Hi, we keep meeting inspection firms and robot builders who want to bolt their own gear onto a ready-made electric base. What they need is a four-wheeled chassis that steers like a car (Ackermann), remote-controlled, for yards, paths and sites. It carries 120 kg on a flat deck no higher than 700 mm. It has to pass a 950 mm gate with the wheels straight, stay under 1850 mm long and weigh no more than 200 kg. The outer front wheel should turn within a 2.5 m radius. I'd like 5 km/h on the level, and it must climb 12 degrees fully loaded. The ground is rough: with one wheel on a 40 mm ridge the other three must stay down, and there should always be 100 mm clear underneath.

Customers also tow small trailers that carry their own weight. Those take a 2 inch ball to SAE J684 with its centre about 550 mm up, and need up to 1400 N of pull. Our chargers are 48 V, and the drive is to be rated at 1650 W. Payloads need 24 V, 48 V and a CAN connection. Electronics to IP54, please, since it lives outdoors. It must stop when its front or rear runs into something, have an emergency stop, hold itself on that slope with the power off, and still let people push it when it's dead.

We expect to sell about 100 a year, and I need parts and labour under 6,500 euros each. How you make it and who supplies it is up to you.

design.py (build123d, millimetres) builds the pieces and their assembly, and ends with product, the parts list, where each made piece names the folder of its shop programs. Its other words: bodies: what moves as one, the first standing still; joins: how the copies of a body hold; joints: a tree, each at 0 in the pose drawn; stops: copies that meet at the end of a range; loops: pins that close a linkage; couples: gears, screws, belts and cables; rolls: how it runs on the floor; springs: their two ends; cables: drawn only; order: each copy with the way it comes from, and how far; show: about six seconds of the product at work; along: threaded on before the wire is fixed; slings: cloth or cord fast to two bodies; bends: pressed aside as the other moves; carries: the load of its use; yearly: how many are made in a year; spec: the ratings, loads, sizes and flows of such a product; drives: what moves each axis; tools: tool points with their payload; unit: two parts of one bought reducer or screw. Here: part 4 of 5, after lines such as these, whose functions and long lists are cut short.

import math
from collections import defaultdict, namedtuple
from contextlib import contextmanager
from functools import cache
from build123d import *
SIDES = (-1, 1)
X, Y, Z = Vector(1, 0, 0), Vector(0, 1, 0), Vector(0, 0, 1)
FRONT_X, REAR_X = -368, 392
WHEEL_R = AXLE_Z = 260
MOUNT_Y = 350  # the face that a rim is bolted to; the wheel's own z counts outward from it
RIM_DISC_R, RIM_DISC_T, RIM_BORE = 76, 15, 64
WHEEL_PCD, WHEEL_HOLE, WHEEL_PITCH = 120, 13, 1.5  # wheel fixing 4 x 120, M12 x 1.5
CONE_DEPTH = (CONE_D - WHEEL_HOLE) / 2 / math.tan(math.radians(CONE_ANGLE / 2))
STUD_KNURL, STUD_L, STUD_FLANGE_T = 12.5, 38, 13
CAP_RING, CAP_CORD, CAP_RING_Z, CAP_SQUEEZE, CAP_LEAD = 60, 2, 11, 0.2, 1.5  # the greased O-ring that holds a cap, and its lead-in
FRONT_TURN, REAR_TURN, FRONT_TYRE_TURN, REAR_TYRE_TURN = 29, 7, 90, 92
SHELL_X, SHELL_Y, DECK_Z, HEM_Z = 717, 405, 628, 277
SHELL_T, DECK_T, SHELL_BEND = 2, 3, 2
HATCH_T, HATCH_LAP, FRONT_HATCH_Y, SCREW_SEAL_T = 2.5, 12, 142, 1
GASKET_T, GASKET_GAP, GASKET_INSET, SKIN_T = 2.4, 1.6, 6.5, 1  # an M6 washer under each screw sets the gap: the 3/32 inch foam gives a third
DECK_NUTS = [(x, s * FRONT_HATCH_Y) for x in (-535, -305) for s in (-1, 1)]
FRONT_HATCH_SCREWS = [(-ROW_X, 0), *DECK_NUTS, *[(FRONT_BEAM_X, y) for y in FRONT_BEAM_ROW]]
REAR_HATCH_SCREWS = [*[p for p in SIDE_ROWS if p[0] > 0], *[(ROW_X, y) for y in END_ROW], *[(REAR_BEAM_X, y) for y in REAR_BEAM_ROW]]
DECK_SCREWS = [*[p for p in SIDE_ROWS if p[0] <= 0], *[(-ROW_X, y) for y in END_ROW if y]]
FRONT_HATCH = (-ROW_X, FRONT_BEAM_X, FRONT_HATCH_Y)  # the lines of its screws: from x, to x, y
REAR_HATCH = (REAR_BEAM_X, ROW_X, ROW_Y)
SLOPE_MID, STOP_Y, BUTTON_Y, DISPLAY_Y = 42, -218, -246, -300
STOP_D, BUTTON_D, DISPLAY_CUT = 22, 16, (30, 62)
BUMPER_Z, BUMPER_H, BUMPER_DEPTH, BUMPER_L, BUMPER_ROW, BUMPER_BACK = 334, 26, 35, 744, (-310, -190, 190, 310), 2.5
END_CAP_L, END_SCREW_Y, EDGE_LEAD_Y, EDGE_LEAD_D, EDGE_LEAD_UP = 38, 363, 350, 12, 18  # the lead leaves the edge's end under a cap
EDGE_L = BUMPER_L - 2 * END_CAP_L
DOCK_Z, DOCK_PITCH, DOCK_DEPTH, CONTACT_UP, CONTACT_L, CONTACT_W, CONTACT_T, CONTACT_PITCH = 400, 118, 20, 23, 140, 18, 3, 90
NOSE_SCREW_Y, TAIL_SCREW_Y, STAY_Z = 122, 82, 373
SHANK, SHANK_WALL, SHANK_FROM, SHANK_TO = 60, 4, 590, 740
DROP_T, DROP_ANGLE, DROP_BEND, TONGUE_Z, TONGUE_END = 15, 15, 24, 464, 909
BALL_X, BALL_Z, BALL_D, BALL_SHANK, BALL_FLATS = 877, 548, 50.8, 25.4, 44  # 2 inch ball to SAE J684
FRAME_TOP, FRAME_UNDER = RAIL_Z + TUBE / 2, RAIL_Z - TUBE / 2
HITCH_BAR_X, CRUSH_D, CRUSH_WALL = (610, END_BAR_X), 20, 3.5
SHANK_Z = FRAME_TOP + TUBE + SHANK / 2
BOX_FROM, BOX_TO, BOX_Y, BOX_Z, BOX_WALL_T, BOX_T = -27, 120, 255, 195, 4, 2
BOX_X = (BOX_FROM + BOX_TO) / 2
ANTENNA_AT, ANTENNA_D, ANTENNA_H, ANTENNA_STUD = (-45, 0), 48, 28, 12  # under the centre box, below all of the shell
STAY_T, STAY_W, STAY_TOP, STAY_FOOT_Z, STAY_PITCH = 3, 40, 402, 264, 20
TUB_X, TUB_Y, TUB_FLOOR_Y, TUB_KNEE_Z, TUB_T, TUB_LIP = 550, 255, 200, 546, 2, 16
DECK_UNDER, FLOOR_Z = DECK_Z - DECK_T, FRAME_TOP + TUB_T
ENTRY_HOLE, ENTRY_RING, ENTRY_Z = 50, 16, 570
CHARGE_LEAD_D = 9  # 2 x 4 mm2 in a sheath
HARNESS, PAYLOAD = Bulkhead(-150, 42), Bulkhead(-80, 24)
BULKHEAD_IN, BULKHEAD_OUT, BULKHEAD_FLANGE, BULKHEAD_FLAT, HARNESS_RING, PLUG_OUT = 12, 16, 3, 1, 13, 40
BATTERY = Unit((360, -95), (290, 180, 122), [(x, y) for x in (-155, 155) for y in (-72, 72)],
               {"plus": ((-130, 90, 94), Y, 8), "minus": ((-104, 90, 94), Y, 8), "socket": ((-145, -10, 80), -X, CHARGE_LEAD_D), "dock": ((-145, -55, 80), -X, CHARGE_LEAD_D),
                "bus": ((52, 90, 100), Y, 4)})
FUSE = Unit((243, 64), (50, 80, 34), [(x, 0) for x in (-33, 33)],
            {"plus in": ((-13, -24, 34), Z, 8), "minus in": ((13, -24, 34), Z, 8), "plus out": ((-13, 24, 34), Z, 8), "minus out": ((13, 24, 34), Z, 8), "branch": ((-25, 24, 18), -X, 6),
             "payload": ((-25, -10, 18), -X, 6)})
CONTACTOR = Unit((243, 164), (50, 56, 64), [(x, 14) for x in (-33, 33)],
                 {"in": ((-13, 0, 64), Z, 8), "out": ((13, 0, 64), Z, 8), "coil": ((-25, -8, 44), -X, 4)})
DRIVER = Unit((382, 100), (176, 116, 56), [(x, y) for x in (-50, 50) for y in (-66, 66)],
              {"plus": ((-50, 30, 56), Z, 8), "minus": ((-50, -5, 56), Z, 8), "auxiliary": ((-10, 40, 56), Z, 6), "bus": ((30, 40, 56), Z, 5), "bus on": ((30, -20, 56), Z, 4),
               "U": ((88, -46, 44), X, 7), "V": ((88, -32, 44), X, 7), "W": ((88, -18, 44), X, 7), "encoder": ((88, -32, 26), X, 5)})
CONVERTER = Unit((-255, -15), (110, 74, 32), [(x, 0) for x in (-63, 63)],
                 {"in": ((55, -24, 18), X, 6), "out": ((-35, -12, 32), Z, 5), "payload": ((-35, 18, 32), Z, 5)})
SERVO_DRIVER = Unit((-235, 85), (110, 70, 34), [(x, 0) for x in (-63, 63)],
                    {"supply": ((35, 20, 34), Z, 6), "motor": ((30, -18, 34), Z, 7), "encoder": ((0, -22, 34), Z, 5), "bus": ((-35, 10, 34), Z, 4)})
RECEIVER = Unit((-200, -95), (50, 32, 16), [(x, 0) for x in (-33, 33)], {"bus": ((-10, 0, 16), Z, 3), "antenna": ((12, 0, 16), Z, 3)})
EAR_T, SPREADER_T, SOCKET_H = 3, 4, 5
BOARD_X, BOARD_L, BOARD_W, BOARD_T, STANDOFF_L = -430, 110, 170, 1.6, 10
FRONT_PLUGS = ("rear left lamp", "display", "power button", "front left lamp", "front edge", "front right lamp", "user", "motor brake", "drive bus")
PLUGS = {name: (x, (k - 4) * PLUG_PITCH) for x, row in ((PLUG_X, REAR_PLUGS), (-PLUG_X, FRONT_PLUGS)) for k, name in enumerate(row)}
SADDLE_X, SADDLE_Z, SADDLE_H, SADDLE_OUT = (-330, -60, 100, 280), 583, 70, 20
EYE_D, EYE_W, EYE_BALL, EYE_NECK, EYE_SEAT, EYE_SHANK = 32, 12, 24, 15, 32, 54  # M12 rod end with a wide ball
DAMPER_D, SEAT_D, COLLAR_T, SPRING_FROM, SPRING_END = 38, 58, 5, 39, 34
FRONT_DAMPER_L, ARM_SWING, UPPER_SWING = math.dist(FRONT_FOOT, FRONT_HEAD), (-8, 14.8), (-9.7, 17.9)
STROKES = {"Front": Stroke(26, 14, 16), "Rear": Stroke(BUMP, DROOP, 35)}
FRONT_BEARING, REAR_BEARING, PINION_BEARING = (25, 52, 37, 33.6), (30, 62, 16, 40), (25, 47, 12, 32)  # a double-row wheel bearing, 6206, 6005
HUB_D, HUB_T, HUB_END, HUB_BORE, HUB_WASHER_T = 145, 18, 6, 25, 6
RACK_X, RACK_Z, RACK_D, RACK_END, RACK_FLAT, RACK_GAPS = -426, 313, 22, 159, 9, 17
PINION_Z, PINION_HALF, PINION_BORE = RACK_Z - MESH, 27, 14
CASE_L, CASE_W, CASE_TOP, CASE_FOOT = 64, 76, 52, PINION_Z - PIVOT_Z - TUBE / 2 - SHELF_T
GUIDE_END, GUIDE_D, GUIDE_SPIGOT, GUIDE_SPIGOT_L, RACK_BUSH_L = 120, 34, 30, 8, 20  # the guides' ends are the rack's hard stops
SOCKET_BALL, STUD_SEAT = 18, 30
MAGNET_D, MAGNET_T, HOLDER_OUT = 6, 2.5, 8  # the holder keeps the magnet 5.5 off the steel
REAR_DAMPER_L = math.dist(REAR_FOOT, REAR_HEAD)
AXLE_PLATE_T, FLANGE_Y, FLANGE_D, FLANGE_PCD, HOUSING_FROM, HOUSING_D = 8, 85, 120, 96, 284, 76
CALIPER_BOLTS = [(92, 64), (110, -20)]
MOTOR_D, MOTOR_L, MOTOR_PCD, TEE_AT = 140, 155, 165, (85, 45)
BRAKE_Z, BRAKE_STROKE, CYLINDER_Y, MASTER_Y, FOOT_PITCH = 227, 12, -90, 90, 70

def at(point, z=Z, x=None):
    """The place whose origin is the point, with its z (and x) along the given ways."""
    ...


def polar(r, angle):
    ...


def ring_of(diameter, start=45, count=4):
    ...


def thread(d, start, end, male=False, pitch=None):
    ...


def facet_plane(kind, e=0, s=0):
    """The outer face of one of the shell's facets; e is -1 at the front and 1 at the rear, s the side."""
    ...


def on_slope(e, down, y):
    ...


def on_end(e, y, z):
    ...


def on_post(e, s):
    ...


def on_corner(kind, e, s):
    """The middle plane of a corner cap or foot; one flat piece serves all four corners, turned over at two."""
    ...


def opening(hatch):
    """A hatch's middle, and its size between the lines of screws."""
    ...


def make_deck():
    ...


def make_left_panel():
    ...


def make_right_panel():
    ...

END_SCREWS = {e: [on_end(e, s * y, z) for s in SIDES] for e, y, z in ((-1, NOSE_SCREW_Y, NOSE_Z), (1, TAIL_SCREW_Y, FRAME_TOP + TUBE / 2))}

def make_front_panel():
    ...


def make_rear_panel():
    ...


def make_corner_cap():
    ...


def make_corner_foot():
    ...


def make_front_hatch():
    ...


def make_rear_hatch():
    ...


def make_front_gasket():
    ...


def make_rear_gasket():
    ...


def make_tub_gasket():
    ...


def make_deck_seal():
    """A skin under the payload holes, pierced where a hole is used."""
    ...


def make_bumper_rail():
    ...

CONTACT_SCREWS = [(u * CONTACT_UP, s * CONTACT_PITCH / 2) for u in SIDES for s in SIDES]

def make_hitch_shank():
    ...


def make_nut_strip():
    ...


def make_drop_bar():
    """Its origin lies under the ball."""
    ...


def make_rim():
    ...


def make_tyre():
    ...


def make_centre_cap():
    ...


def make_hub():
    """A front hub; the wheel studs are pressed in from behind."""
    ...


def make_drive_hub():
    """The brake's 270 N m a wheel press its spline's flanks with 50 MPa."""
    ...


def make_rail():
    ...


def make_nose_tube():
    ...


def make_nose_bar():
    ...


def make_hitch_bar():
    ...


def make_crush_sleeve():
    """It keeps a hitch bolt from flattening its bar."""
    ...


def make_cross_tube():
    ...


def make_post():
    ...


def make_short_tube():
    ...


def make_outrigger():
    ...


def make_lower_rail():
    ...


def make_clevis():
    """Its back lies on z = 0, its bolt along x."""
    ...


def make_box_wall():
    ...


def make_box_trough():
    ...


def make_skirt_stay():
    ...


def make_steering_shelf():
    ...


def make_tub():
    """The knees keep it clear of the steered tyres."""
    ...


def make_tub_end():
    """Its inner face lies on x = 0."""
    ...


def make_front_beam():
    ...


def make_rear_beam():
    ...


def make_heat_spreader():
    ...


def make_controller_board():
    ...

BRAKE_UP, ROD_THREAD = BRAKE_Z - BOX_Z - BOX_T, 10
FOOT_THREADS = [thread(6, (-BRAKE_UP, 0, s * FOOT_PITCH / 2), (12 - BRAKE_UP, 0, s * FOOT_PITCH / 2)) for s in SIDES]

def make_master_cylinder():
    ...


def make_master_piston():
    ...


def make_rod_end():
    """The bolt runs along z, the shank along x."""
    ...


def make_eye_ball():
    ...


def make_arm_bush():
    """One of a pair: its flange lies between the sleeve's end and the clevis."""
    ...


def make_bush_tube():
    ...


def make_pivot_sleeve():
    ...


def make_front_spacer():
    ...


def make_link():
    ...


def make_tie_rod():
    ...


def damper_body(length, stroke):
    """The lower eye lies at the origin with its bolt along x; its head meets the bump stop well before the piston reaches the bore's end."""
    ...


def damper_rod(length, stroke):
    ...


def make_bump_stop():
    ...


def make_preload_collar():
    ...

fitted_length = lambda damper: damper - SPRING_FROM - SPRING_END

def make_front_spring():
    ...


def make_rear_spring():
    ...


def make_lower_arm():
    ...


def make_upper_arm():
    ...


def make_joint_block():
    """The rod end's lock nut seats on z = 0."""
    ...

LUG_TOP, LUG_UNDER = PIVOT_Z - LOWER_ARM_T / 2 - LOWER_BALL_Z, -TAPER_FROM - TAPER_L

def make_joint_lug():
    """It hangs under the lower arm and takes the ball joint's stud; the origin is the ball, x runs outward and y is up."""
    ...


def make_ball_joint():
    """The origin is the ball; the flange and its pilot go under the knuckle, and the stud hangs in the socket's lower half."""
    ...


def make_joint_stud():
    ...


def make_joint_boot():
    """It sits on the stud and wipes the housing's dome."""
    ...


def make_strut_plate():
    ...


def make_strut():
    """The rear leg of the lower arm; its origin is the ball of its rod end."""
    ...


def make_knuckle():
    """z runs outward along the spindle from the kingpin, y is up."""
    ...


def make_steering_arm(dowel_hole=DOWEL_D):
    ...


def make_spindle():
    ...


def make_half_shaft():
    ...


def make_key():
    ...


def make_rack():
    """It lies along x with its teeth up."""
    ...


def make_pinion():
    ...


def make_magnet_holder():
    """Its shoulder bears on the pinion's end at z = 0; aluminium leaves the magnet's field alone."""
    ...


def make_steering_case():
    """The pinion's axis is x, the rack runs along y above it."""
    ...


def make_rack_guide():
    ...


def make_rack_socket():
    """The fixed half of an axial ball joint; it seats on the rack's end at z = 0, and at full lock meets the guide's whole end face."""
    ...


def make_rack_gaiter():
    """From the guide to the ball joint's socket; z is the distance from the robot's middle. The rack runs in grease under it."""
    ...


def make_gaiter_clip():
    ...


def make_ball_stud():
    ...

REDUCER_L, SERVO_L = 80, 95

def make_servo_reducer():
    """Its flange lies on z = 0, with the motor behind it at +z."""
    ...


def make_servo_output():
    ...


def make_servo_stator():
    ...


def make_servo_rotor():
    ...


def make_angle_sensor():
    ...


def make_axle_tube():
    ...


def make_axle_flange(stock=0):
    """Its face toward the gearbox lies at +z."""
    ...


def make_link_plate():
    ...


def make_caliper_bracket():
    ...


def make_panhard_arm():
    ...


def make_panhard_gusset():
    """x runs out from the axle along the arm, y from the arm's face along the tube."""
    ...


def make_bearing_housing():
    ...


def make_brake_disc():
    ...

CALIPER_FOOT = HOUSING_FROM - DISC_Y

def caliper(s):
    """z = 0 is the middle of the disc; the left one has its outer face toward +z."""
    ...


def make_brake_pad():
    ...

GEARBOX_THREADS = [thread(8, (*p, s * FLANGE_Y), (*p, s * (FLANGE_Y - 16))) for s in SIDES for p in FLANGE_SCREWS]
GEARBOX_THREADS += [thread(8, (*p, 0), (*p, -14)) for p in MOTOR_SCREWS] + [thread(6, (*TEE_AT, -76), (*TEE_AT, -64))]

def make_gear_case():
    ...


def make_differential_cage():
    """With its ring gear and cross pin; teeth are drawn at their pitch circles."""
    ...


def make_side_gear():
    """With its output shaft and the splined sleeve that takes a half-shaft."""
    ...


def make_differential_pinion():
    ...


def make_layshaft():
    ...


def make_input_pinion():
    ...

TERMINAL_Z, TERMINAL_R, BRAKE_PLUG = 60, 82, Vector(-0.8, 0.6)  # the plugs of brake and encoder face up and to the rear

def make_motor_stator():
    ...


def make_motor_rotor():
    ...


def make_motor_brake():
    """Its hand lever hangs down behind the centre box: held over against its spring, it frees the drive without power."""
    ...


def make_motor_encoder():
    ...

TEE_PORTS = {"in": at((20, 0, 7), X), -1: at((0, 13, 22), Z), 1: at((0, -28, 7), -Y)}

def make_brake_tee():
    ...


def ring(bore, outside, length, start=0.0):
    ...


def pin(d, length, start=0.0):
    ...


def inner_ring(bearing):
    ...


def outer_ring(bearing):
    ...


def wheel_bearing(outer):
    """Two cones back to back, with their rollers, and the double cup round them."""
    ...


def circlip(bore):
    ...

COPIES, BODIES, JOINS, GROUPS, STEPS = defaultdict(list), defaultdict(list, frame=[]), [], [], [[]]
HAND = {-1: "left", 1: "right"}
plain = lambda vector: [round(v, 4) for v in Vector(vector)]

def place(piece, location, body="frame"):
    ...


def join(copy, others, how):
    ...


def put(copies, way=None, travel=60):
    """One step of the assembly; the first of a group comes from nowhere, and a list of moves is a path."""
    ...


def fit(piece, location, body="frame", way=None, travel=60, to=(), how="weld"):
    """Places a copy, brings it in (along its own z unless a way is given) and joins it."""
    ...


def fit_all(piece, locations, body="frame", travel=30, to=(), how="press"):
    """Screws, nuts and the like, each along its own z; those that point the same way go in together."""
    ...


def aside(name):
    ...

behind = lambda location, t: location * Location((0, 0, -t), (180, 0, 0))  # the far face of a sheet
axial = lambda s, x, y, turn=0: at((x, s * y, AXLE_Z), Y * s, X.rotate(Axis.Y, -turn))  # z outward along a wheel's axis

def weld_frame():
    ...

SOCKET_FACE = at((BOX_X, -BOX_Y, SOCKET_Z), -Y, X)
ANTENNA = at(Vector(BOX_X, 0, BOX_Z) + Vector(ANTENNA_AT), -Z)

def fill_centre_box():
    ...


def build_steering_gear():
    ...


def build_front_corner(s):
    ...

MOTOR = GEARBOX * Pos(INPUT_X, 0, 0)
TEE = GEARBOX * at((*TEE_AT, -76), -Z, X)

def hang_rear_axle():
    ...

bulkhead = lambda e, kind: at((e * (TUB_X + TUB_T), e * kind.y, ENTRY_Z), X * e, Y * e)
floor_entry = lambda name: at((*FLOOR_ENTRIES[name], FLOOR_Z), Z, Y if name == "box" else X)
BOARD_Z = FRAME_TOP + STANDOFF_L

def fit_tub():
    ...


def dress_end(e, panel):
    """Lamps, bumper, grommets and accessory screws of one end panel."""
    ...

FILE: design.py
def fit_shell():
    with aside("shell") as group:
        deck = fit("Deck", Pos(0, 0, DECK_UNDER))
        sides = {s: fit(f"{HAND[s].title()} panel", Pos(), way=Y * s, to=deck) for s in SIDES}
        ends = {e: fit(name, Pos(), way=X * e, to=[deck, *sides.values()]) for e, name in ((-1, "Front panel"), (1, "Rear panel"))}
        for e in SIDES:
            for s in SIDES:
                for kind in ("cap", "foot"):
                    fit(f"Corner {kind}", on_corner(kind, e, s), way=facet_plane(kind, e, s).z_dir, to=[sides[s], ends[e]])
        fit_all("Clinch nut M6", [behind(Pos(x, y, DECK_Z), DECK_T) for x, y in DECK_NUTS], to=deck)
        fit("Deck seal", Pos(0, 0, DECK_UNDER - SKIN_T), way=-Z, travel=400, to=deck, how="glue")
        for e in SIDES:
            dress_end(e, ends[e])
        dock, holes = on_end(-1, 0, DOCK_Z), [Pos(0, s * DOCK_PITCH / 2) for s in SIDES]
        fit_all("Clinch nut M5", [behind(dock * p, SHELL_T) for p in holes], to=ends[-1])
        put([place("Dock", dock), *[place("Dock contact", dock * Pos(u * CONTACT_UP, 0, DOCK_DEPTH)) for u in SIDES]], -X)
        fit_all("Contact screw", [dock * Pos(*p, DOCK_DEPTH + CONTACT_T / 2) for p in CONTACT_SCREWS])
        fit_all("Screw M5", [dock * p * Pos(0, 0, 5) for p in holes])
        stop, button, display = (on_slope(1, SLOPE_MID, y) for y in (STOP_Y, BUTTON_Y, DISPLAY_Y))
        put([place("Stop switch", stop), place("Stop head", stop)], X + Z)
        fit("Stop nut", behind(stop, SHELL_T))
        fit("Power button", button)
        fit("Button nut", behind(button, SHELL_T))
        put([bezel := place("Display", display), glass := place("Display glass", display * Pos(0, 0, 1.5))], X + Z)
        join(glass, bezel, "glue")
        join(bezel, ends[1], "snap")
    put(group, Z, 400)
    fit_all("Screw M6", [Pos(x, y, DECK_Z) for x, y in DECK_SCREWS])
    for e in SIDES:
        put([place("Shim", spot * Pos(0, 0, -SHELL_T)) for spot in END_SCREWS[e]], -Z, 250)
        fit_all("Screw M6", END_SCREWS[e])
        fit("Harness plug", bulkhead(e, HARNESS), way=[X * (20 * e), Y * (-75 * e), -Z * 350])  # reached through the wheel arch
    for s in SIDES:
        with aside(f"{HAND[s]} stay") as group:
            stay = fit("Skirt stay", at((BOX_X, s * BOX_Y, STAY_Z), Z, X * s))
            fit("Clinch nut M6", behind(at((BOX_X, s * (SHELL_Y - SHELL_T), STAY_Z), Y * s), STAY_T), to=stay, how="press")
        put(group, [X * -170, Y * (250 * s)])
        fit_all("Screw M6", [at((BOX_X + u * STAY_PITCH / 2, s * (BOX_Y + STAY_T), STAY_FOOT_Z), Y * s) for u in SIDES] + [at((BOX_X, s * SHELL_Y, STAY_Z), Y * s)])


def fit_hitch():
    with aside("hitch") as group:
        shank = fit("Hitch shank", Pos(SHANK_FROM, 0, SHANK_Z))
        fit("Nut strip", Pos(SHANK_FROM, 0, SHANK_Z - SHANK / 2 + SHANK_WALL), way=-X, travel=150, to=shank)
        fit("Drop bar", Pos(BALL_X, 0, TONGUE_Z), way=X, to=shank)
        fit("Tow ball", Pos(BALL_X, 0, TONGUE_Z + DROP_T))
        fit("Ball washer", at((BALL_X, 0, TONGUE_Z), -Z))
        fit("Ball nut", at((BALL_X, 0, TONGUE_Z - 7), -Z, Y))
    put(group, X, 200)
    fit_all("Hitch bolt", [at((x, 0, FRAME_TOP), -Z) for x in HITCH_BAR_X], travel=60)


def fit_wheel(s, end, x, turn, tyre_turn):
    body, face = f"{HAND[s]} {end} wheel", axial(s, x, MOUNT_Y, turn)
    with aside(body) as group:
        rim = fit("Rim", face, body)
        tyre = fit("Tyre", axial(s, x, MOUNT_Y, tyre_turn), body, travel=120, to=rim, how="press")
    put(group, Y * s, 150)
    fit_all("Wheel nut" if end == "front" else "Wheel bolt", [face * Pos(*p, RIM_DISC_T) for p in ring_of(WHEEL_PCD, 0)], body, 40)
    with aside(f"{HAND[s]} {end} cap") as group:
        cap = fit("Centre cap", face, body)
        o_ring = fit("Cap ring", face * Pos(0, 0, CAP_RING_Z), body, Y * -s, 10, cap, "press")
    put(group, Y * s)
    join(o_ring, rim, "press")
    return [body, tyre]


def close_hatch(name, hatch, screws):
    middle = opening(hatch)[0]
    with aside(f"{name.lower()} hatch") as group:
        lid = fit(f"{name} hatch", Pos(*middle, DECK_Z + GASKET_GAP))
        seal = fit(f"{name} gasket", Pos(*middle, DECK_Z + GASKET_GAP - GASKET_T), way=-Z, to=lid, how="glue")
        fit_all("Gasket stop", [at((*p, DECK_Z + GASKET_GAP), -Z) for p in screws], to=seal)
    put(group, Z)
    for piece, z in (("Screw seal", 0), ("Screw M6", SCREW_SEAL_T)):
        fit_all(piece, [Pos(x, y, DECK_Z + GASKET_GAP + HATCH_T + z) for x, y in screws])


def lay_out():
    weld_frame()
    fill_centre_box()
    build_steering_gear()
    for s in SIDES:
        build_front_corner(s)
    hang_rear_axle()
    fit_tub()
    fit_shell()
    fit_hitch()
    wheels = [fit_wheel(s, *axle) for axle in (("front", FRONT_X, FRONT_TURN, FRONT_TYRE_TURN), ("rear", REAR_X, REAR_TURN, REAR_TYRE_TURN)) for s in SIDES]
    close_hatch("Front", FRONT_HATCH, FRONT_HATCH_SCREWS)
    close_hatch("Rear", REAR_HATCH, REAR_HATCH_SCREWS)
    return wheels


WHEELS = lay_out()


# ======================================================================== harness and brake hoses
RED, DARK, YELLOW, GREEN, BLUE, ORANGE = (f"{colour} rubber" for colour in ("red", "black", "yellow", "green", "blue", "orange"))
PLUG_H, BEND = 7, 3.8  # a board's sockets stand this high; leads bend round so many diameters
LANE = TUB_Y - TUB_T - SADDLE_OUT / 2  # leads run along the tub's walls through the middle of the saddles


def run(d, corners, body="frame"):
    """The points and ways of a lead that runs straight from corner to corner and is rounded at each."""
    corners = [Vector(p) for p in corners]
    ways = [(b - a).normalized() for a, b in zip(corners, corners[1:])]
    points = [(corners[0], ways[0])]
    for corner, before, after in zip(corners[1:], ways, ways[1:]):
        reach = BEND * d * math.tan(math.radians(before.get_angle(after)) / 2)
        if reach > 0.5:
            points += [(corner - before * reach, before), (corner + after * reach, after)]
    return [[body, plain(p), plain(way)] for p, way in points + [(corners[-1], ways[-1])]]


def lead(d, corners, finish=DARK, body="frame", on_axle=()):
    """A lead; what follows on the rear axle hangs free from the last corner."""
    return {"d": d, "finish": finish, "through": run(d, corners, body) + (run(d, on_axle, "rear axle") if on_axle else [])}


def socket(unit, name):
    return Vector(*unit.middle, FLOOR_Z + (SPREADER_T if unit is DRIVER else 0)) + Vector(unit.sockets[name][0])


def entry_hole(entry, k):
    return (entry * Pos(polar(ENTRY_RING, 60 * k))).position


def pole(e, k, z):
    """A place on the ring of a harness connector, or its middle; z counts outward from the tub."""
    return (bulkhead(e, HARNESS) * Pos(*((0, 0) if k is None else polar(HARNESS_RING, 60 * k)), z)).position


outlet = lambda e, up: (bulkhead(e, PAYLOAD) * Pos(0, up, -BULKHEAD_IN)).position
plug = lambda name: Vector(BOARD_X, 0, BOARD_Z + BOARD_T + PLUG_H) + Vector(PLUGS[name])
level = lambda point, z: Vector(point.X, point.Y, z)
across = lambda point, y: Vector(point.X, y, point.Z)
along = lambda point, x: Vector(x, point.Y, point.Z)
arch = lambda start, z, end: [start, level(start, z), level(end, z), end]
into = lambda face, depth, lead_in=30: [(face * Pos(0, 0, -depth - lead_in)).position, (face * Pos(0, 0, -depth)).position]
by_wall = lambda start, y, z, x: [start, level(start, z), (start.X, y, z), (x, y, z)]


def power_leads():
    leads = [lead(8, [socket(BATTERY, sign), across(socket(BATTERY, sign), socket(FUSE, sign + " in").Y), socket(FUSE, sign + " in")], colour) for sign, colour in (("plus", RED), ("minus", DARK))]
    leads += [lead(8, arch(socket(*start), 595, socket(*end)), colour) for start, end, colour in (
        ((FUSE, "plus out"), (CONTACTOR, "in"), RED), ((CONTACTOR, "out"), (DRIVER, "plus"), RED), ((FUSE, "minus out"), (DRIVER, "minus"), DARK))]
    leads.append(lead(6, [socket(FUSE, "branch"), along(socket(FUSE, "branch"), 40), along(socket(CONVERTER, "in"), -100), socket(CONVERTER, "in")], ORANGE))
    end = socket(SERVO_DRIVER, "supply")
    leads.append(lead(6, by_wall(socket(DRIVER, "auxiliary"), LANE, 600, end.X) + [level(end, 600), end], ORANGE))
    hole, end = entry_hole(floor_entry("box"), 3), socket(BATTERY, "socket")
    leads.append(lead(CHARGE_LEAD_D, [*into(SOCKET_FACE, 24, 36)[::-1], (BOX_X, 60 - BOX_Y, 340), level(hole, 340), level(hole, end.Z), along(end, 130), end], ORANGE))
    outside, inside, end = pole(-1, None, PLUG_OUT), pole(-1, None, -BULKHEAD_IN), socket(BATTERY, "dock")
    leads.append(lead(CHARGE_LEAD_D, [*into(on_end(-1, 0, DOCK_Z), 0, 75)[::-1], along(outside, 75 - SHELL_X), outside]))
    leads.append(lead(CHARGE_LEAD_D, [inside, along(inside, -502), (-502, 100, 600), (-502, -LANE, 600), (150, -LANE, 600), along(end, 150), end], ORANGE))
    start, end = socket(FUSE, "payload"), outlet(1, 0)
    leads.append(lead(6, [start, along(start, 190), (190, start.Y, 600), (515, 15, 600), along(end, 515), end], ORANGE))
    start, end = socket(CONVERTER, "payload"), outlet(-1, 5)
    leads.append(lead(5, [start, level(start, end.Z), along(end, -400), end], RED))
    return leads


def shell_leads():
    """From the board to the sockets in the tub's ends, and from the shell's two plugs to its lamps, safety edges and controls."""
    lamp = lambda e, s: [(e * 690, s * 270, 500), *into(on_post(e, s), 0, 40)]
    control = lambda y, depth: into(on_slope(1, SLOPE_MID, y), depth)
    edge = lambda e: [(on_end(e, 0, BUMPER_Z) * Pos(0, y, z)).position for y, z in ((270, -25), (EDGE_LEAD_Y, -25), (EDGE_LEAD_Y, EDGE_LEAD_UP), (EDGE_L / 2, EDGE_LEAD_UP))]
    over = lambda e: [(e * 620, e * -110, 605), (e * 620, e * 60, 605)]
    ways = {"rear left lamp": (1, 4, lamp(1, -1)), "display": (1, 2, control(DISPLAY_Y, 20)), "power button": (1, 3, control(BUTTON_Y, 30)),
            "rear edge": (1, 5, edge(1)), "rear right lamp": (1, 0, over(1) + lamp(1, 1)), "stop": (1, 1, control(STOP_Y, 45)),
            "front left lamp": (-1, 0, over(-1) + lamp(-1, -1)), "front edge": (-1, 4, edge(-1)), "front right lamp": (-1, 3, lamp(-1, 1))}
    leads = []
    for name, (e, k, rest) in ways.items():
        inside, outside = pole(e, k, -BULKHEAD_IN), pole(e, k, PLUG_OUT)
        wall, turn = (-LANE - 2.5, 522) if name in FRONT_PLUGS else (-LANE + 2.5, 516)
        start = by_wall(plug(name), wall, inside.Z, turn) + [along(inside, turn)] if e > 0 else [plug(name), level(plug(name), inside.Z), along(inside, -490)]
        leads += [lead(4, start + [inside]), lead(4, [outside, along(outside, e * 612), *rest])]
    return leads


def control_leads():
    leads = [lead(3, arch(plug("receiver"), 520, socket(RECEIVER, "bus"))), lead(4, arch(plug("steering bus"), 545, socket(SERVO_DRIVER, "bus")))]
    end = socket(DRIVER, "bus")
    leads += [lead(5, arch(plug("supply"), 565, socket(CONVERTER, "out"))), lead(5, by_wall(plug("drive bus"), LANE, 575, end.X) + [level(end, 575), end])]
    start, end = socket(DRIVER, "bus on"), socket(BATTERY, "bus")
    leads.append(lead(4, [start, level(start, end.Z), end]))
    end = outlet(-1, -5)
    leads.append(lead(4, [plug("user"), level(plug("user"), end.Z), along(end, -515), end]))
    hole, end = entry_hole(floor_entry("box"), 1), (ANTENNA * Pos(0, 0, -12)).position
    leads.append(lead(3, arch(socket(RECEIVER, "antenna"), 530, level(hole, 380)) + [level(end, 300), end]))
    end = socket(CONTACTOR, "coil")
    leads.append(lead(4, by_wall(plug("contactor"), LANE, 560, 180) + [along(end, 180), end]))
    middle = floor_entry("box").position
    leads.append(lead(6, [plug("brake cylinder"), level(plug("brake cylinder"), 585), level(middle, 585), level(middle, BRAKE_Z + BRAKE_UP + 36)]))
    sensor, motor, encoder = (entry_hole(floor_entry("steering"), k) for k in (4, 2, 3))
    servo_end = RACK_X + CASE_L / 2 + REDUCER_L + SERVO_L
    leads.append(lead(4, arch(plug("angle sensor"), 525, level(sensor, 430)) + [(-510, sensor.Y, 430), (-510, 0, PINION_Z), (RACK_X - CASE_L / 2 - 16, 0, PINION_Z)]))
    leads.append(lead(7, arch(socket(SERVO_DRIVER, "motor"), 560, level(motor, 380)) + [(servo_end - 40, 0, 380), (servo_end - 40, 0, PINION_Z + 37.5)], ORANGE))
    leads.append(lead(5, arch(socket(SERVO_DRIVER, "encoder"), 545, level(encoder, PINION_Z)) + [(servo_end, 0, PINION_Z)]))
    return leads


def axle_leads():
    """They hang in a loop from the tub to the motor, and the brake hose likewise."""
    on_motor = lambda x, y, z: MOTOR.position + Vector(x, y, z)
    down = lambda k: level(entry_hole(floor_entry("axle"), k), 450)
    from_driver = lambda name, k: [socket(DRIVER, name), level(down(k), socket(DRIVER, name).Z), down(k)]
    leads = [lead(7, from_driver(name, k), colour, on_axle=[on_motor(x, TERMINAL_Z + y, TERMINAL_R) for x in (70, 28)])
             for name, k, y, colour in (("U", 4, -15, YELLOW), ("V", 0, 0, GREEN), ("W", 2, 15, BLUE))]
    leads.append(lead(5, from_driver("encoder", 3), on_axle=[on_motor(-BRAKE_PLUG.X * r, MOTOR_L + 38, BRAKE_PLUG.Y * r) for r in (90, 30)]))
    leads.append(lead(5, by_wall(plug("motor brake"), LANE, 587, down(1).X) + [level(down(1), 587), down(1)], on_axle=[on_motor(-BRAKE_PLUG.X * r, MOTOR_L + 15, BRAKE_PLUG.Y * r) for r in (100, 56)]))
    port = lambda name, out: [(TEE * TEE_PORTS[name] * Pos(0, 0, z)).position for z in (out, 0)]
    leads.append(lead(6, [(BOX_X, MASTER_Y + 45, BRAKE_Z + 17), (BOX_X, MASTER_Y + 45, 340), (BOX_X + 36, -140, 340), (BOX_TO + 10, -140, 340)], on_axle=port("in", 25)))
    for s, over in ((-1, []), (1, [(375, 10, 385)])):
        caliper_top = Vector(REAR_X + CALIPER_BOLTS[0][0], s * (HOUSING_FROM + 10), AXLE_Z + CALIPER_BOLTS[0][1] + 12)
        leads.append(lead(6, [*port(s, 40)[::-1], *over, (405, s * 160, 345), (405, s * 285, 345), level(caliper_top, 375), caliper_top], body="rear axle"))
    return leads


CABLES = power_leads() + shell_leads() + control_leads() + axle_leads()
# ======================================================================== pieces
S235, S355, CRMO = "mild steel S235", "structural steel S355", "alloy steel 42CrMo4"
AL5052, AL6061, AL7075 = "aluminium 5052-H32", "aluminium 6061-T6", "aluminium 7075-T6"
GREY, BLACK, ANODISED = "#404143 paint", "#1e1e20 paint", "black anodised aluminium"
GEARBOX_UNIT = "axle gearbox 27:1 with bevel differential, outputs splined JIS D 2001 28 x 26 x 1, sealed and filled"
MOTOR_UNIT = "brushless motor 48 V 1650 W 1600 rpm, peak 16.3 N m, with encoder and 24 V spring-applied holding brake 20 N m with spring-return hand release, IP54"
SERVO_UNIT = "servo motor 48 V 200 W with encoder and planetary gearbox 50:1, IP54"
MASTER_UNIT, ROD_END_UNIT = "brake master cylinder 16 mm with reservoir and residual pressure valve", "heavy-duty chromoly rod end M12 with wide ball"
FRONT_DAMPER_UNIT, REAR_DAMPER_UNIT = (f"coil-over damper with polyurethane bump stop, {size}" for size in ("195 long, stroke 40", "220 long, stroke 70"))
BALL_JOINT_UNIT = "load-carrying suspension ball joint, flanged, 22 mm ball, 1:8 taper stud M12, with boot"
WHEEL_BEARING_UNIT = "sealed double-row taper roller wheel bearing 25 x 52 x 37, 45 kN static"
BRAKE_UNIT = "electric cylinder actuator 24 V 60 W, 750 N, with driver, IP66"
bulkhead_threads = lambda d: [thread(d, (0, 0, 0), (0, 0, -BULKHEAD_IN), True, 1.5), thread(d, (0, 0, 6), (0, 0, BULKHEAD_OUT), True, 1.5)]
ring_thread = lambda d, start, end, pitch=1.5: [thread(d, (0, 0, start), (0, 0, end), pitch=pitch)]
COLLAR_THREAD = [thread(DAMPER_D, (0, 0, 24), (0, 0, 60), True, 1.5)]
caliper_threads = lambda s: [thread(10, (*p, -s * CALIPER_FOOT), (*p, -s * (CALIPER_FOOT + 20))) for p in CALIPER_BOLTS]
made = lambda folder, material, finish, **more: {"folder": folder, "material": material, "finish": finish, **more}
bought = lambda name, finish=None, **more: {"bought": name, **({"finish": finish} if finish else {}), **more}

PIECES = {
    "Deck": made("deck", AL5052, GREY),
    "Left panel": made("left_panel", AL5052, GREY),
    "Right panel": made("right_panel", AL5052, GREY),
    "Front panel": made("front_panel", AL5052, GREY),
    "Rear panel": made("rear_panel", AL5052, GREY),
    "Corner cap": made("corner_cap", AL5052, GREY),
    "Corner foot": made("corner_foot", AL5052, GREY),
    "Front hatch": made("front_hatch", AL5052, GREY),
    "Rear hatch": made("rear_hatch", AL5052, GREY),
    "Front gasket": made("front_gasket", "foam", "black foam"),
    "Rear gasket": made("rear_gasket", "foam", "black foam"),
    "Tub gasket": made("tub_gasket", "foam", "black foam"),
    "Deck seal": made("deck_seal", "foam", "black foam"),
    "Bumper rail": made("bumper_rail", "aluminium 6063-T6", BLACK),
    "Hitch shank": made("hitch_shank", S235, BLACK),
    "Nut strip": made("nut_strip", S235, BLACK),
    "Drop bar": made("drop_bar", S235, BLACK),
    "Rail": made("rail", S235, BLACK),
    "Nose tube": made("nose_tube", S235, BLACK),
    "Nose bar": made("nose_bar", S235, BLACK),
    "Hitch bar": made("hitch_bar", S235, BLACK),
    "Cross tube": made("cross_tube", S235, BLACK),
    "Post": made("post", S235, BLACK),
    "Short tube": made("short_tube", S235, BLACK),
    "Outrigger": made("outrigger", S235, BLACK),
    "Lower rail": made("lower_rail", S235, BLACK),
    "Clevis": made("clevis", S235, BLACK),
    "Box wall": made("box_wall", S235, GREY),
    "Box trough": made("box_trough", S235, GREY),
    "Steering shelf": made("steering_shelf", S235, BLACK),
    "Skirt stay": made("skirt_stay", S235, BLACK),
    "Tub": made("tub", AL5052, GREY),
    "Tub end": made("tub_end", AL5052, GREY),
    "Front beam": made("front_beam", AL5052, GREY),
    "Rear beam": made("rear_beam", AL5052, GREY),
    "Heat spreader": made("heat_spreader", AL5052, "aluminium"),
    "Controller board": made("controller_board", "FR4", "green plastic"),
    "Lower arm": made("lower_arm", S355, BLACK),
    "Upper arm": made("upper_arm", S355, BLACK),
    "Pivot sleeve": made("pivot_sleeve", S355, BLACK),
    "Joint block": made("joint_block", S355, BLACK),
    "Joint lug": made("joint_lug", S355, BLACK),
    "Strut plate": made("strut_plate", S355, BLACK),
    "Strut": made("strut", AL6061, ANODISED),
    "Knuckle": made("knuckle", AL7075, ANODISED),
    "Steering arm": made("steering_arm", S355, BLACK),
    "Spindle": made("spindle", CRMO, "blackened steel"),
    "Half-shaft": made("half_shaft", CRMO, "blackened steel"),
    "Front spacer": made("front_spacer", "steel C45", "blackened steel"),
    "Hub": made("hub", AL7075, ANODISED),
    "Drive hub": made("drive_hub", "steel C45", "blackened steel", threads=[thread(12, (*p, 0), (*p, -HUB_T), pitch=WHEEL_PITCH) for p in ring_of(WHEEL_PCD, 0)]),
    "Link": made("link", S355, BLACK),
    "Tie rod": made("tie_rod", S355, BLACK),
    "Front spring": made("front_spring", "spring steel", BLACK),
    "Rear spring": made("rear_spring", "spring steel", BLACK),
    "Rack": made("rack", CRMO, "steel"),
    "Pinion": made("pinion", CRMO, "steel"),
    "Magnet holder": made("magnet_holder", AL6061, "aluminium"),
    "Steering case": made("steering_case", AL6061, ANODISED),
    "Rack guide": made("rack_guide", AL6061, ANODISED),
    "Crush sleeve": made("crush_sleeve", S355, BLACK),
    "Axle tube": made("axle_tube", S355, BLACK),
    "Axle flange": made("axle_flange", S355, BLACK),
    "Link plate": made("link_plate", S355, BLACK),
    "Caliper bracket": made("caliper_bracket", S355, BLACK),
    "Panhard arm": made("panhard_arm", S355, BLACK),
    "Panhard gusset": made("panhard_gusset", S355, BLACK),
    "Bearing housing": made("bearing_housing", S355, BLACK),
    "Brake disc": made("brake_disc", "stainless steel 420", "stainless steel"),
    "Rim": made("rim", "aluminium A356", "#45464a paint"),
    "Centre cap": made("centre_cap", "acetal (POM)", "#3c3d40 plastic"),
    "Tyre": bought("solid honeycomb tyre 520 x 100 for a 13 inch rim", "#222222 rubber", material="rubber NR", grams=10500),
    "Gear case": bought(GEARBOX_UNIT, BLACK, material="aluminium A380", grams=3000, threads=GEARBOX_THREADS),
    "Differential cage": bought(GEARBOX_UNIT, "steel", grams=3000),
    "Differential pinion": bought(GEARBOX_UNIT, "steel", grams=60),
    "Side gear": bought(GEARBOX_UNIT, "steel", grams=700),
    "Layshaft": bought(GEARBOX_UNIT, "steel", grams=1100),
    "Input pinion": bought(GEARBOX_UNIT, "steel", grams=170),
    "Cage bearing": bought(GEARBOX_UNIT, "steel", grams=190),
    "Gear bearing": bought(GEARBOX_UNIT, "steel", grams=70),
    "Motor stator": bought(MOTOR_UNIT, "aluminium", grams=4800),
    "Motor rotor": bought(MOTOR_UNIT, "steel", grams=2400),
    "Motor brake": bought(MOTOR_UNIT, BLACK, grams=1200),
    "Motor encoder": bought(MOTOR_UNIT, "black plastic", grams=120),
    "Servo reducer": bought(SERVO_UNIT, "aluminium", grams=700),
    "Servo output": bought(SERVO_UNIT, "steel", grams=450),
    "Servo stator": bought(SERVO_UNIT, BLACK, grams=700),
    "Servo rotor": bought(SERVO_UNIT, "steel", grams=300),
    "Angle sensor": bought("magnetic angle sensor 5 V, 360 degrees, IP67", "black plastic", grams=40),
    "Sensor magnet": bought("diametrically magnetised NdFeB sensor magnet 6 x 2.5", "steel", grams=0.5),
    "Rack bush": bought("PTFE-lined wrapped bush 22 x 25 x 20", "bronze", grams=20),
    "Rack gaiter": bought("steering rack gaiter, cuffs 34, 120 long, working from 75 to 170", "black rubber", material="rubber CR", grams=25),
    "Gaiter clip": bought("stepless ear clamp 36 x 7", "stainless steel", grams=4),
    "Rack socket": bought("axial ball joint M12, sealed", "zinc steel", grams=110, threads=[thread(12, (0, 0, 0), (0, 0, -16), True)]),
    "Ball stud": bought("axial ball joint M12, sealed", "zinc steel", grams=75, threads=[thread(12, (0, 0, 20), (0, 0, STUD_SEAT + 22), True)]),
    "Rod end": bought(ROD_END_UNIT, "zinc steel", grams=70, threads=[thread(12, (20, 0, 0), (EYE_SHANK, 0, 0), True)]),
    "Rod end ball": bought(ROD_END_UNIT, "steel", grams=40),
    "Ball joint": bought(BALL_JOINT_UNIT, "zinc steel", grams=150),
    "Joint stud": bought(BALL_JOINT_UNIT, "steel", grams=90, threads=[thread(12, (0, 0, LUG_UNDER + 1), (0, 0, LUG_UNDER - 17), True)]),
    "Joint boot": bought(BALL_JOINT_UNIT, "black rubber", material="rubber CR", grams=6),
    "Arm bush": bought("flanged polyurethane half bush 17 x 24 x 16", "black rubber", material="TPE", grams=5),
    "Arm bush tube": bought("bush tube 12 x 17 x 32", "zinc steel", grams=28),
    "Front damper": bought(FRONT_DAMPER_UNIT, BLACK, grams=330, threads=COLLAR_THREAD),
    "Front damper rod": bought(FRONT_DAMPER_UNIT, "chrome", grams=250),
    "Front damper ball": bought(FRONT_DAMPER_UNIT, "steel", grams=40),
    "Front bump stop": bought(FRONT_DAMPER_UNIT, "black rubber", material="TPU", grams=20),
    "Rear damper": bought(REAR_DAMPER_UNIT, BLACK, grams=400, threads=COLLAR_THREAD),
    "Rear damper rod": bought(REAR_DAMPER_UNIT, "chrome", grams=250),
    "Rear damper ball": bought(REAR_DAMPER_UNIT, "steel", grams=40),
    "Rear bump stop": bought(REAR_DAMPER_UNIT, "black rubber", material="TPU", grams=20),
    "Preload collar": bought("damper preload collar M38 x 1.5", ANODISED, grams=30, threads=[thread(DAMPER_D, (0, 0, 0), (0, 0, COLLAR_T), pitch=1.5)]),
    "Front bearing": bought(WHEEL_BEARING_UNIT, "steel", grams=270),
    "Front bearing ring": bought(WHEEL_BEARING_UNIT, "steel", grams=80),
    "Pinion bearing": bought("BEARING 6005"),
    "Pinion bearing ring": bought("BEARING 6005"),
    "Rear bearing": bought("sealed ball bearing 6206-2RS, 30 x 62 x 16", "steel", grams=140),
    "Rear bearing ring": bought("sealed ball bearing 6206-2RS, 30 x 62 x 16", "steel", grams=60),
    "Front circlip": bought("circlip DIN 472 52 x 2", "blackened steel", material="spring steel", grams=8, flexible=True),
    "Rear circlip": bought("circlip DIN 472 62 x 2", "blackened steel", material="spring steel", grams=11, flexible=True),
    "Key": bought("parallel key DIN 6885 A 8 x 7 x 22", "steel", grams=10),
    "Left caliper": bought("hydraulic disc brake caliper with pads, left", "#b3182b paint", grams=750, threads=caliper_threads(-1)),
    "Left pad": bought("hydraulic disc brake caliper with pads, left", "dark grey plastic", grams=60),
    "Right caliper": bought("hydraulic disc brake caliper with pads, right", "#b3182b paint", grams=750, threads=caliper_threads(1)),
    "Right pad": bought("hydraulic disc brake caliper with pads, right", "dark grey plastic", grams=60),
    "Brake tee": bought("brake line tee M10 x 1", "brass", grams=70),
    "Master cylinder": bought(MASTER_UNIT, "aluminium", grams=380, threads=FOOT_THREADS),
    "Master piston": bought(MASTER_UNIT, "steel", grams=40, threads=[thread(8, (0, 0, -50), (0, 0, ROD_THREAD - 49))]),
    "Brake cylinder": bought(BRAKE_UNIT, "aluminium", grams=950, threads=FOOT_THREADS),
    "Brake rod": bought(BRAKE_UNIT, "chrome", grams=120, threads=[thread(8, (0, 0, 100), (0, 0, MASTER_Y - CYLINDER_Y - 50 + ROD_THREAD), True)]),
    "Battery": bought("lithium battery pack 48 V 30 Ah with management system on CAN, thermistor, isolating switch and two fused, reverse-blocked charge inputs", "#1f4f9c paint", grams=11500),
    "Motor driver": bought("brushless motor driver 48 V 80 A with CAN, safe torque off, forward and reverse enable inputs, precharge and a fused 15 A output", "aluminium", grams=1400),
    "Fuse": bought("fuse box 58 V with 80 A main fuse, two 10 A branch fuses and minus bar", "black plastic", grams=130),
    "Contactor": bought("contactor 48 V 100 A with mirror contact, coil 24 V 0.25 A", "black plastic", grams=350),
    "Converter": bought("DC converter 48 V to 24 V 240 W with two fused outputs", "aluminium", grams=380),
    "Servo driver": bought("servo driver 48 V 20 A with CAN and safe torque off", BLACK, grams=300),
    "Receiver": bought("radio control receiver 2.4 GHz 5 V, SBUS, with SMA antenna socket", "black plastic", grams=20),
    "Antenna": bought("low-profile antenna 2.4 GHz, IP67, M12 stud, with coaxial lead", "black plastic", grams=60, threads=[thread(ANTENNA_STUD, (0, 0, 0), (0, 0, -12), True, 1)]),
    "Antenna nut": bought("panel nut M12 x 1", "zinc steel", grams=3, threads=ring_thread(ANTENNA_STUD, 0, 4, 1)),
    "Charging socket": bought("flanged charging socket 60 V 20 A with cap, IP67", "#3a3a3c plastic", grams=70),
    "Harness socket": bought("keyed bulkhead socket M42, 21 poles, two of them 30 A, IP67", "black plastic", grams=60, threads=bulkhead_threads(HARNESS.d)),
    "Harness nut": bought("panel nut M42 x 1.5", "zinc steel", grams=14, threads=ring_thread(HARNESS.d, 0, 4)),
    "Harness plug": bought("keyed cable plug M42 with coupling ring, 21 poles, two of them 30 A, IP67", "black plastic", grams=70, threads=ring_thread(HARNESS.d, 6, BULKHEAD_OUT)),
    "Payload socket": bought("keyed bulkhead socket M24, 5 poles, 60 V 15 A, IP67", "black plastic", grams=20, threads=bulkhead_threads(PAYLOAD.d)),
    "Payload nut": bought("panel nut M24 x 1.5", "zinc steel", grams=7, threads=ring_thread(PAYLOAD.d, 0, 4)),
    "Payload cap": bought("sealing cap for an M24 socket", "black plastic", grams=6, threads=ring_thread(PAYLOAD.d, 6, BULKHEAD_OUT)),
    "Steering entry": bought("split cable entry grommet for a 50 mm hole and leads with plugs, with ways for the steering leads", "black rubber", material="rubber EPDM", grams=15),
    "Box entry": bought("split cable entry grommet for a 50 mm hole and leads with plugs, with ways for the box leads", "black rubber", material="rubber EPDM", grams=15),
    "Axle entry": bought("split cable entry grommet for a 50 mm hole and leads with plugs, with ways for the axle leads", "black rubber", material="rubber EPDM", grams=15),
    "Cable saddle": bought("self-adhesive cable saddle 70 x 20", "white plastic", material="PA6", grams=5),
    "Grommet": bought("cable grommet for a 30 mm hole", "black rubber", material="rubber EPDM", grams=7),
    "Lamp": bought("two-colour LED marker lamp 24 V 2 W, IP67", "#252527 plastic", grams=45),
    "Amber lens": bought("two-colour LED marker lamp 24 V 2 W, IP67", "#ff7a00 plastic", grams=2),
    "Blue lens": bought("two-colour LED marker lamp 24 V 2 W, IP67", "#5fd4f5 plastic", grams=2),
    "Safety edge": bought("safety edge 26 x 26, normally closed, 24 V 2 A, lead with M8 plug at one end", "#2a2a2b rubber", material="rubber EPDM", grams=380),
    "End cap": bought("end cap for a safety edge 26 x 26, with lead spigot and M4 insert", "#2a2a2b plastic", material="PA6", grams=25,
                      threads=[thread(4, (0, END_SCREW_Y, BUMPER_BACK), (0, END_SCREW_Y, BUMPER_BACK + 12))]),
    "Shim": bought("pack of slotted shims 22 x 25 for M6, 1 to 5 thick", "stainless steel", grams=10),
    "Dock": bought("docking plate with two charging contacts, 60 V 30 A", "white plastic", grams=300, threads=[thread(3, (*p, DOCK_DEPTH - CONTACT_T / 2), (*p, DOCK_DEPTH - 10)) for p in CONTACT_SCREWS]),
    "Dock contact": bought("docking plate with two charging contacts, 60 V 30 A", "#85868c paint", material="copper", grams=65),
    "Contact screw": bought("ISO10642 M3x8", "stainless steel"),
    "Stop switch": bought("latching emergency stop button 22 mm, two normally closed contacts, 24 V 3 A, IP65, potted lead", "#303032 plastic", grams=35, threads=[thread(STOP_D, (0, 0, 0), (0, 0, -14), True, 1)]),
    "Stop head": bought("latching emergency stop button 22 mm, two normally closed contacts, 24 V 3 A, IP65, potted lead", "#f03a3a plastic", grams=8),
    "Stop nut": bought("panel nut M22 x 1", "zinc steel", grams=6, threads=[thread(STOP_D, (0, 0, 0), (0, 0, 4), pitch=1)]),
    "Power button": bought("latching push button 16 mm, 24 V 3 A, IP65, potted lead", "stainless steel", grams=18, threads=[thread(BUTTON_D, (0, 0, 0), (0, 0, -14), True, 1)]),
    "Button nut": bought("panel nut M16 x 1", "zinc steel", grams=4, threads=[thread(BUTTON_D, (0, 0, 0), (0, 0, 4), pitch=1)]),
    "Display": bought("battery gauge display, snap-in, 24 V, IP65, potted lead", "#b4b5b7 plastic", material="ABS", grams=25),
    "Display glass": bought("battery gauge display, snap-in, 24 V, IP65, potted lead", "#66706a plastic", grams=2),
    "Tow ball": bought("tow ball 2 inch with 1-14 UNS shank", "chrome", grams=1050, threads=[thread(BALL_SHANK, (0, 0, -12), (0, 0, -50), True, 1.814)]),
    "Ball washer": bought("lock washer 1 inch", "zinc steel", grams=50),
    "Ball nut": bought("heavy nut 1-14 UNS", "zinc steel", grams=240, threads=[thread(BALL_SHANK, (0, 0, 0), (0, 0, 27), pitch=1.814)]),
    "Wheel bolt": bought("wheel bolt M12 x 1.5, class 10.9, 60 degree cone seat, 22 across flats", "chrome", grams=75, threads=[thread(12, (0, 0, -CONE_DEPTH), (0, 0, -30), True, WHEEL_PITCH)]),
    "Rivet nut": bought("flush rivet nut M6", "zinc steel", grams=4, threads=[thread(6, (0, 0, -4), (0, 0, -13))]),
    "Pivot bolt": bought("ISO4762 M12x60"),
    "Upper kingpin bolt": bought("ISO4762 M12x60"),
    "Tie bolt": bought("ISO4762 M12x65"),

    "Hitch bolt": bought("ISO4762 M12x50"),
    "Screw M10": bought("ISO4762 M10x30"),
    "Screw M8": bought("ISO4762 M8x20"),
    "Screw M6": bought("ISO4762 M6x16", "stainless steel"),
    "Tee screw": bought("ISO4762 M6x25", "stainless steel"),
    "Screw M5": bought("ISO4762 M5x12", "stainless steel"),
    "Screw M5 long": bought("ISO4762 M5x16", "stainless steel"),
    "Screw M4": bought("ISO4762 M4x12", "stainless steel"),
    "Screw M3": bought("ISO4762 M3x6", "stainless steel"),
    "Button screw M8": bought("ISO7380 M8x30"),
    "Button screw M6": bought("ISO7380 M6x12"),
    "Button screw M5": bought("ISO7380 M5x8"),
    "Lamp screw": bought("ISO7380 M4x8", "blackened steel"),
    "Disc screw": bought("ISO4017 M8x20"),
    "Caliper bolt": bought("ISO4017 M10x25"),
    "Pivot nut": bought("ISO7040 M12"),
    "Hub nut": bought("low nylon-insert nut DIN 985 M16", "zinc steel", grams=34, threads=[thread(16, (0, 0, 0), (0, 0, 10.5))]),
    "Lock nut": bought("ISO4035 M12"),
    "Wheel nut": bought("closed wheel nut M12 x 1.5, class 10, 60 degree cone seat", "chrome", grams=40, threads=ring_thread(12, -CONE_DEPTH, 15, WHEEL_PITCH)),
    "Hub washer": bought("heavy washer DIN 7349 17 x 40 x 6", "zinc steel", grams=48),
    "Wheel stud": bought("headed press-in wheel stud M12 x 1.5 x 38, class 10.9, knurled for a 12.5 hole", "zinc steel", grams=42, threads=[thread(12, (0, 0, -11), (0, 0, -STUD_L), True, WHEEL_PITCH)]),
    "Clinch nut M4": bought("CLINCH M4"),
    "Clinch nut M5": bought("CLINCH M5"),
    "Clinch nut M6": bought("CLINCH M6"),
    "Gasket stop": bought("ISO7089 M6", "stainless steel"),
    "Cap ring": bought("ORING 60x2"),
    "Tie spacer": bought("rod end spacer 12 x 18 x 5", "zinc steel", grams=5),
    "Screw seal": bought("bonded seal 6.7 x 10 x 1, stainless steel with an NBR lip", "stainless steel", grams=0.4),
    "Hollow dowel": bought("hollow dowel 10 x 14 for M8", "steel", grams=3),
    "Standoff": bought("STANDOFF M3x10"),
}

if __name__ == "__main__":
    assembly = Compound(children=[
        *[spot * make_deck() for spot in COPIES["Deck"]],  # Deck
        *[spot * make_left_panel() for spot in COPIES["Left panel"]],  # Left panel
        *[spot * make_right_panel() for spot in COPIES["Right panel"]],  # Right panel
        *[spot * make_front_panel() for spot in COPIES["Front panel"]],  # Front panel
        *[spot * make_rear_panel() for spot in COPIES["Rear panel"]],  # Rear panel
        *[spot * make_corner_cap() for spot in COPIES["Corner cap"]],  # Corner cap
        *[spot * make_corner_foot() for spot in COPIES["Corner foot"]],  # Corner foot
        *[spot * make_front_hatch() for spot in COPIES["Front hatch"]],  # Front hatch
        *[spot * make_rear_hatch() for spot in COPIES["Rear hatch"]],  # Rear hatch
        *[spot * make_front_gasket() for spot in COPIES["Front gasket"]],  # Front gasket
        *[spot * make_rear_gasket() for spot in COPIES["Rear gasket"]],  # Rear gasket
        *[spot * make_tub_gasket() for spot in COPIES["Tub gasket"]],  # Tub gasket
        *[spot * make_deck_seal() for spot in COPIES["Deck seal"]],  # Deck seal
        *[spot * make_bumper_rail() for spot in COPIES["Bumper rail"]],  # Bumper rail
        *[spot * make_hitch_shank() for spot in COPIES["Hitch shank"]],  # Hitch shank
        *[spot * make_nut_strip() for spot in COPIES["Nut strip"]],  # Nut strip
        *[spot * make_drop_bar() for spot in COPIES["Drop bar"]],  # Drop bar
        *[spot * make_rail() for spot in COPIES["Rail"]],  # Rail
        *[spot * make_nose_tube() for spot in COPIES["Nose tube"]],  # Nose tube
        *[spot * make_nose_bar() for spot in COPIES["Nose bar"]],  # Nose bar
        *[spot * make_hitch_bar() for spot in COPIES["Hitch bar"]],  # Hitch bar
        *[spot * make_cross_tube() for spot in COPIES["Cross tube"]],  # Cross tube
        *[spot * make_post() for spot in COPIES["Post"]],  # Post
        *[spot * make_short_tube() for spot in COPIES["Short tube"]],  # Short tube
        *[spot * make_outrigger() for spot in COPIES["Outrigger"]],  # Outrigger
        *[spot * make_lower_rail() for spot in COPIES["Lower rail"]],  # Lower rail
        *[spot * make_clevis() for spot in COPIES["Clevis"]],  # Clevis
        *[spot * make_box_wall() for spot in COPIES["Box wall"]],  # Box wall
        *[spot * make_box_trough() for spot in COPIES["Box trough"]],  # Box trough
        *[spot * make_steering_shelf() for spot in COPIES["Steering shelf"]],  # Steering shelf
        *[spot * make_skirt_stay() for spot in COPIES["Skirt stay"]],  # Skirt stay
        *[spot * make_tub() for spot in COPIES["Tub"]],  # Tub
        *[spot * make_tub_end() for spot in COPIES["Tub end"]],  # Tub end
        *[spot * make_front_beam() for spot in COPIES["Front beam"]],  # Front beam
        *[spot * make_rear_beam() for spot in COPIES["Rear beam"]],  # Rear beam
        *[spot * make_heat_spreader() for spot in COPIES["Heat spreader"]],  # Heat spreader
        *[spot * make_controller_board() for spot in COPIES["Controller board"]],  # Controller board
        *[spot * make_lower_arm() for spot in COPIES["Lower arm"]],  # Lower arm
        *[spot * make_upper_arm() for spot in COPIES["Upper arm"]],  # Upper arm
        *[spot * make_pivot_sleeve() for spot in COPIES["Pivot sleeve"]],  # Pivot sleeve
        *[spot * make_joint_block() for spot in COPIES["Joint block"]],  # Joint block
        *[spot * make_joint_lug() for spot in COPIES["Joint lug"]],  # Joint lug
        *[spot * make_strut_plate() for spot in COPIES["Strut plate"]],  # Strut plate
        *[spot * make_strut() for spot in COPIES["Strut"]],  # Strut
        *[spot * make_knuckle() for spot in COPIES["Knuckle"]],  # Knuckle
        *[spot * make_steering_arm() for spot in COPIES["Steering arm"]],  # Steering arm
        *[spot * make_spindle() for spot in COPIES["Spindle"]],  # Spindle
        *[spot * make_half_shaft() for spot in COPIES["Half-shaft"]],  # Half-shaft
        *[spot * make_front_spacer() for spot in COPIES["Front spacer"]],  # Front spacer
        *[spot * make_hub() for spot in COPIES["Hub"]],  # Hub
        *[spot * make_drive_hub() for spot in COPIES["Drive hub"]],  # Drive hub
        *[spot * make_link() for spot in COPIES["Link"]],  # Link
        *[spot * make_tie_rod() for spot in COPIES["Tie rod"]],  # Tie rod
        *[spot * make_front_spring() for spot in COPIES["Front spring"]],  # Front spring
        *[spot * make_rear_spring() for spot in COPIES["Rear spring"]],  # Rear spring
        *[spot * make_rack() for spot in COPIES["Rack"]],  # Rack
        *[spot * make_pinion() for spot in COPIES["Pinion"]],  # Pinion
        *[spot * make_magnet_holder() for spot in COPIES["Magnet holder"]],  # Magnet holder
        *[spot * make_steering_case() for spot in COPIES["Steering case"]],  # Steering case
        *[spot * make_rack_guide() for spot in COPIES["Rack guide"]],  # Rack guide
        *[spot * make_crush_sleeve() for spot in COPIES["Crush sleeve"]],  # Crush sleeve
        *[spot * make_axle_tube() for spot in COPIES["Axle tube"]],  # Axle tube
        *[spot * make_axle_flange() for spot in COPIES["Axle flange"]],  # Axle flange
        *[spot * make_link_plate() for spot in COPIES["Link plate"]],  # Link plate
        *[spot * make_caliper_bracket() for spot in COPIES["Caliper bracket"]],  # Caliper bracket
        *[spot * make_panhard_arm() for spot in COPIES["Panhard arm"]],  # Panhard arm
        *[spot * make_panhard_gusset() for spot in COPIES["Panhard gusset"]],  # Panhard gusset
        *[spot * make_bearing_housing() for spot in COPIES["Bearing housing"]],  # Bearing housing
        *[spot * make_brake_disc() for spot in COPIES["Brake disc"]],  # Brake disc
        *[spot * make_rim() for spot in COPIES["Rim"]],  # Rim
        *[spot * make_centre_cap() for spot in COPIES["Centre cap"]],  # Centre cap
        *[spot * make_tyre() for spot in COPIES["Tyre"]],  # Tyre
        *[spot * make_gear_case() for spot in COPIES["Gear case"]],  # Gear case
        *[spot * make_differential_cage() for spot in COPIES["Differential cage"]],  # Differential cage
        *[spot * make_differential_pinion() for spot in COPIES["Differential pinion"]],  # Differential pinion
        *[spot * make_side_gear() for spot in COPIES["Side gear"]],  # Side gear
        *[spot * make_layshaft() for spot in COPIES["Layshaft"]],  # Layshaft
        *[spot * make_input_pinion() for spot in COPIES["Input pinion"]],  # Input pinion
        *[spot * ring(40, 68, 15) for spot in COPIES["Cage bearing"]],  # Cage bearing
        *[spot * ring(20, 42, 12) for spot in COPIES["Gear bearing"]],  # Gear bearing
        *[spot * make_motor_stator() for spot in COPIES["Motor stator"]],  # Motor stator
        *[spot * make_motor_rotor() for spot in COPIES["Motor rotor"]],  # Motor rotor
        *[spot * make_motor_brake() for spot in COPIES["Motor brake"]],  # Motor brake
        *[spot * make_motor_encoder() for spot in COPIES["Motor encoder"]],  # Motor encoder
        *[spot * make_servo_reducer() for spot in COPIES["Servo reducer"]],  # Servo reducer
        *[spot * make_servo_output() for spot in COPIES["Servo output"]],  # Servo output
        *[spot * make_servo_stator() for spot in COPIES["Servo stator"]],  # Servo stator
        *[spot * make_servo_rotor() for spot in COPIES["Servo rotor"]],  # Servo rotor
        *[spot * make_angle_sensor() for spot in COPIES["Angle sensor"]],  # Angle sensor
        *[spot * pin(MAGNET_D, MAGNET_T) for spot in COPIES["Sensor magnet"]],  # Sensor magnet
        *[spot * ring(RACK_D + 0.06, 25.06, RACK_BUSH_L) for spot in COPIES["Rack bush"]],  # Rack bush
        *[spot * make_rack_gaiter() for spot in COPIES["Rack gaiter"]],  # Rack gaiter
        *[spot * make_gaiter_clip() for spot in COPIES["Gaiter clip"]],  # Gaiter clip
        *[spot * make_rack_socket() for spot in COPIES["Rack socket"]],  # Rack socket
        *[spot * make_ball_stud() for spot in COPIES["Ball stud"]],  # Ball stud
        *[spot * make_rod_end() for spot in COPIES["Rod end"]],  # Rod end
        *[spot * make_eye_ball() for spot in COPIES["Rod end ball"]],  # Rod end ball
        *[spot * make_ball_joint() for spot in COPIES["Ball joint"]],  # Ball joint
        *[spot * make_joint_stud() for spot in COPIES["Joint stud"]],  # Joint stud
        *[spot * make_joint_boot() for spot in COPIES["Joint boot"]],  # Joint boot
        *[spot * make_arm_bush() for spot in COPIES["Arm bush"]],  # Arm bush
        *[spot * make_bush_tube() for spot in COPIES["Arm bush tube"]],  # Arm bush tube
        *[spot * damper_body(FRONT_DAMPER_L, STROKES["Front"]) for spot in COPIES["Front damper"]],  # Front damper
        *[spot * damper_rod(FRONT_DAMPER_L, STROKES["Front"]) for spot in COPIES["Front damper rod"]],  # Front damper rod
        *[spot * make_eye_ball() for spot in COPIES["Front damper ball"]],  # Front damper ball
        *[spot * make_bump_stop() for spot in COPIES["Front bump stop"]],  # Front bump stop
        *[spot * damper_body(REAR_DAMPER_L, STROKES["Rear"]) for spot in COPIES["Rear damper"]],  # Rear damper
        *[spot * damper_rod(REAR_DAMPER_L, STROKES["Rear"]) for spot in COPIES["Rear damper rod"]],  # Rear damper rod
        *[spot * make_eye_ball() for spot in COPIES["Rear damper ball"]],  # Rear damper ball
        *[spot * make_bump_stop() for spot in COPIES["Rear bump stop"]],  # Rear bump stop
        *[spot * make_preload_collar() for spot in COPIES["Preload collar"]],  # Preload collar
        *[spot * wheel_bearing(True) for spot in COPIES["Front bearing"]],  # Front bearing
        *[spot * wheel_bearing(False) for spot in COPIES["Front bearing ring"]],  # Front bearing ring
        *[spot * outer_ring(PINION_BEARING) for spot in COPIES["Pinion bearing"]],  # Pinion bearing
        *[spot * inner_ring(PINION_BEARING) for spot in COPIES["Pinion bearing ring"]],  # Pinion bearing ring
        *[spot * outer_ring(REAR_BEARING) for spot in COPIES["Rear bearing"]],  # Rear bearing
        *[spot * inner_ring(REAR_BEARING) for spot in COPIES["Rear bearing ring"]],  # Rear bearing ring
        *[spot * circlip(FRONT_BEARING[1]) for spot in COPIES["Front circlip"]],  # Front circlip
        *[spot * circlip(REAR_BEARING[1]) for spot in COPIES["Rear circlip"]],  # Rear circlip
        *[spot * make_key() for spot in COPIES["Key"]],  # Key
        *[spot * caliper(-1) for spot in COPIES["Left caliper"]],  # Left caliper
        *[spot * make_brake_pad() for spot in COPIES["Left pad"]],  # Left pad
        *[spot * caliper(1) for spot in COPIES["Right caliper"]],  # Right caliper
        *[spot * make_brake_pad() for spot in COPIES["Right pad"]],  # Right pad
        *[spot * make_brake_tee() for spot in COPIES["Brake tee"]],  # Brake tee
        *[spot * make_master_cylinder() for spot in COPIES["Master cylinder"]],  # Master cylinder
        *[spot * make_master_piston() for spot in COPIES["Master piston"]],  # Master piston
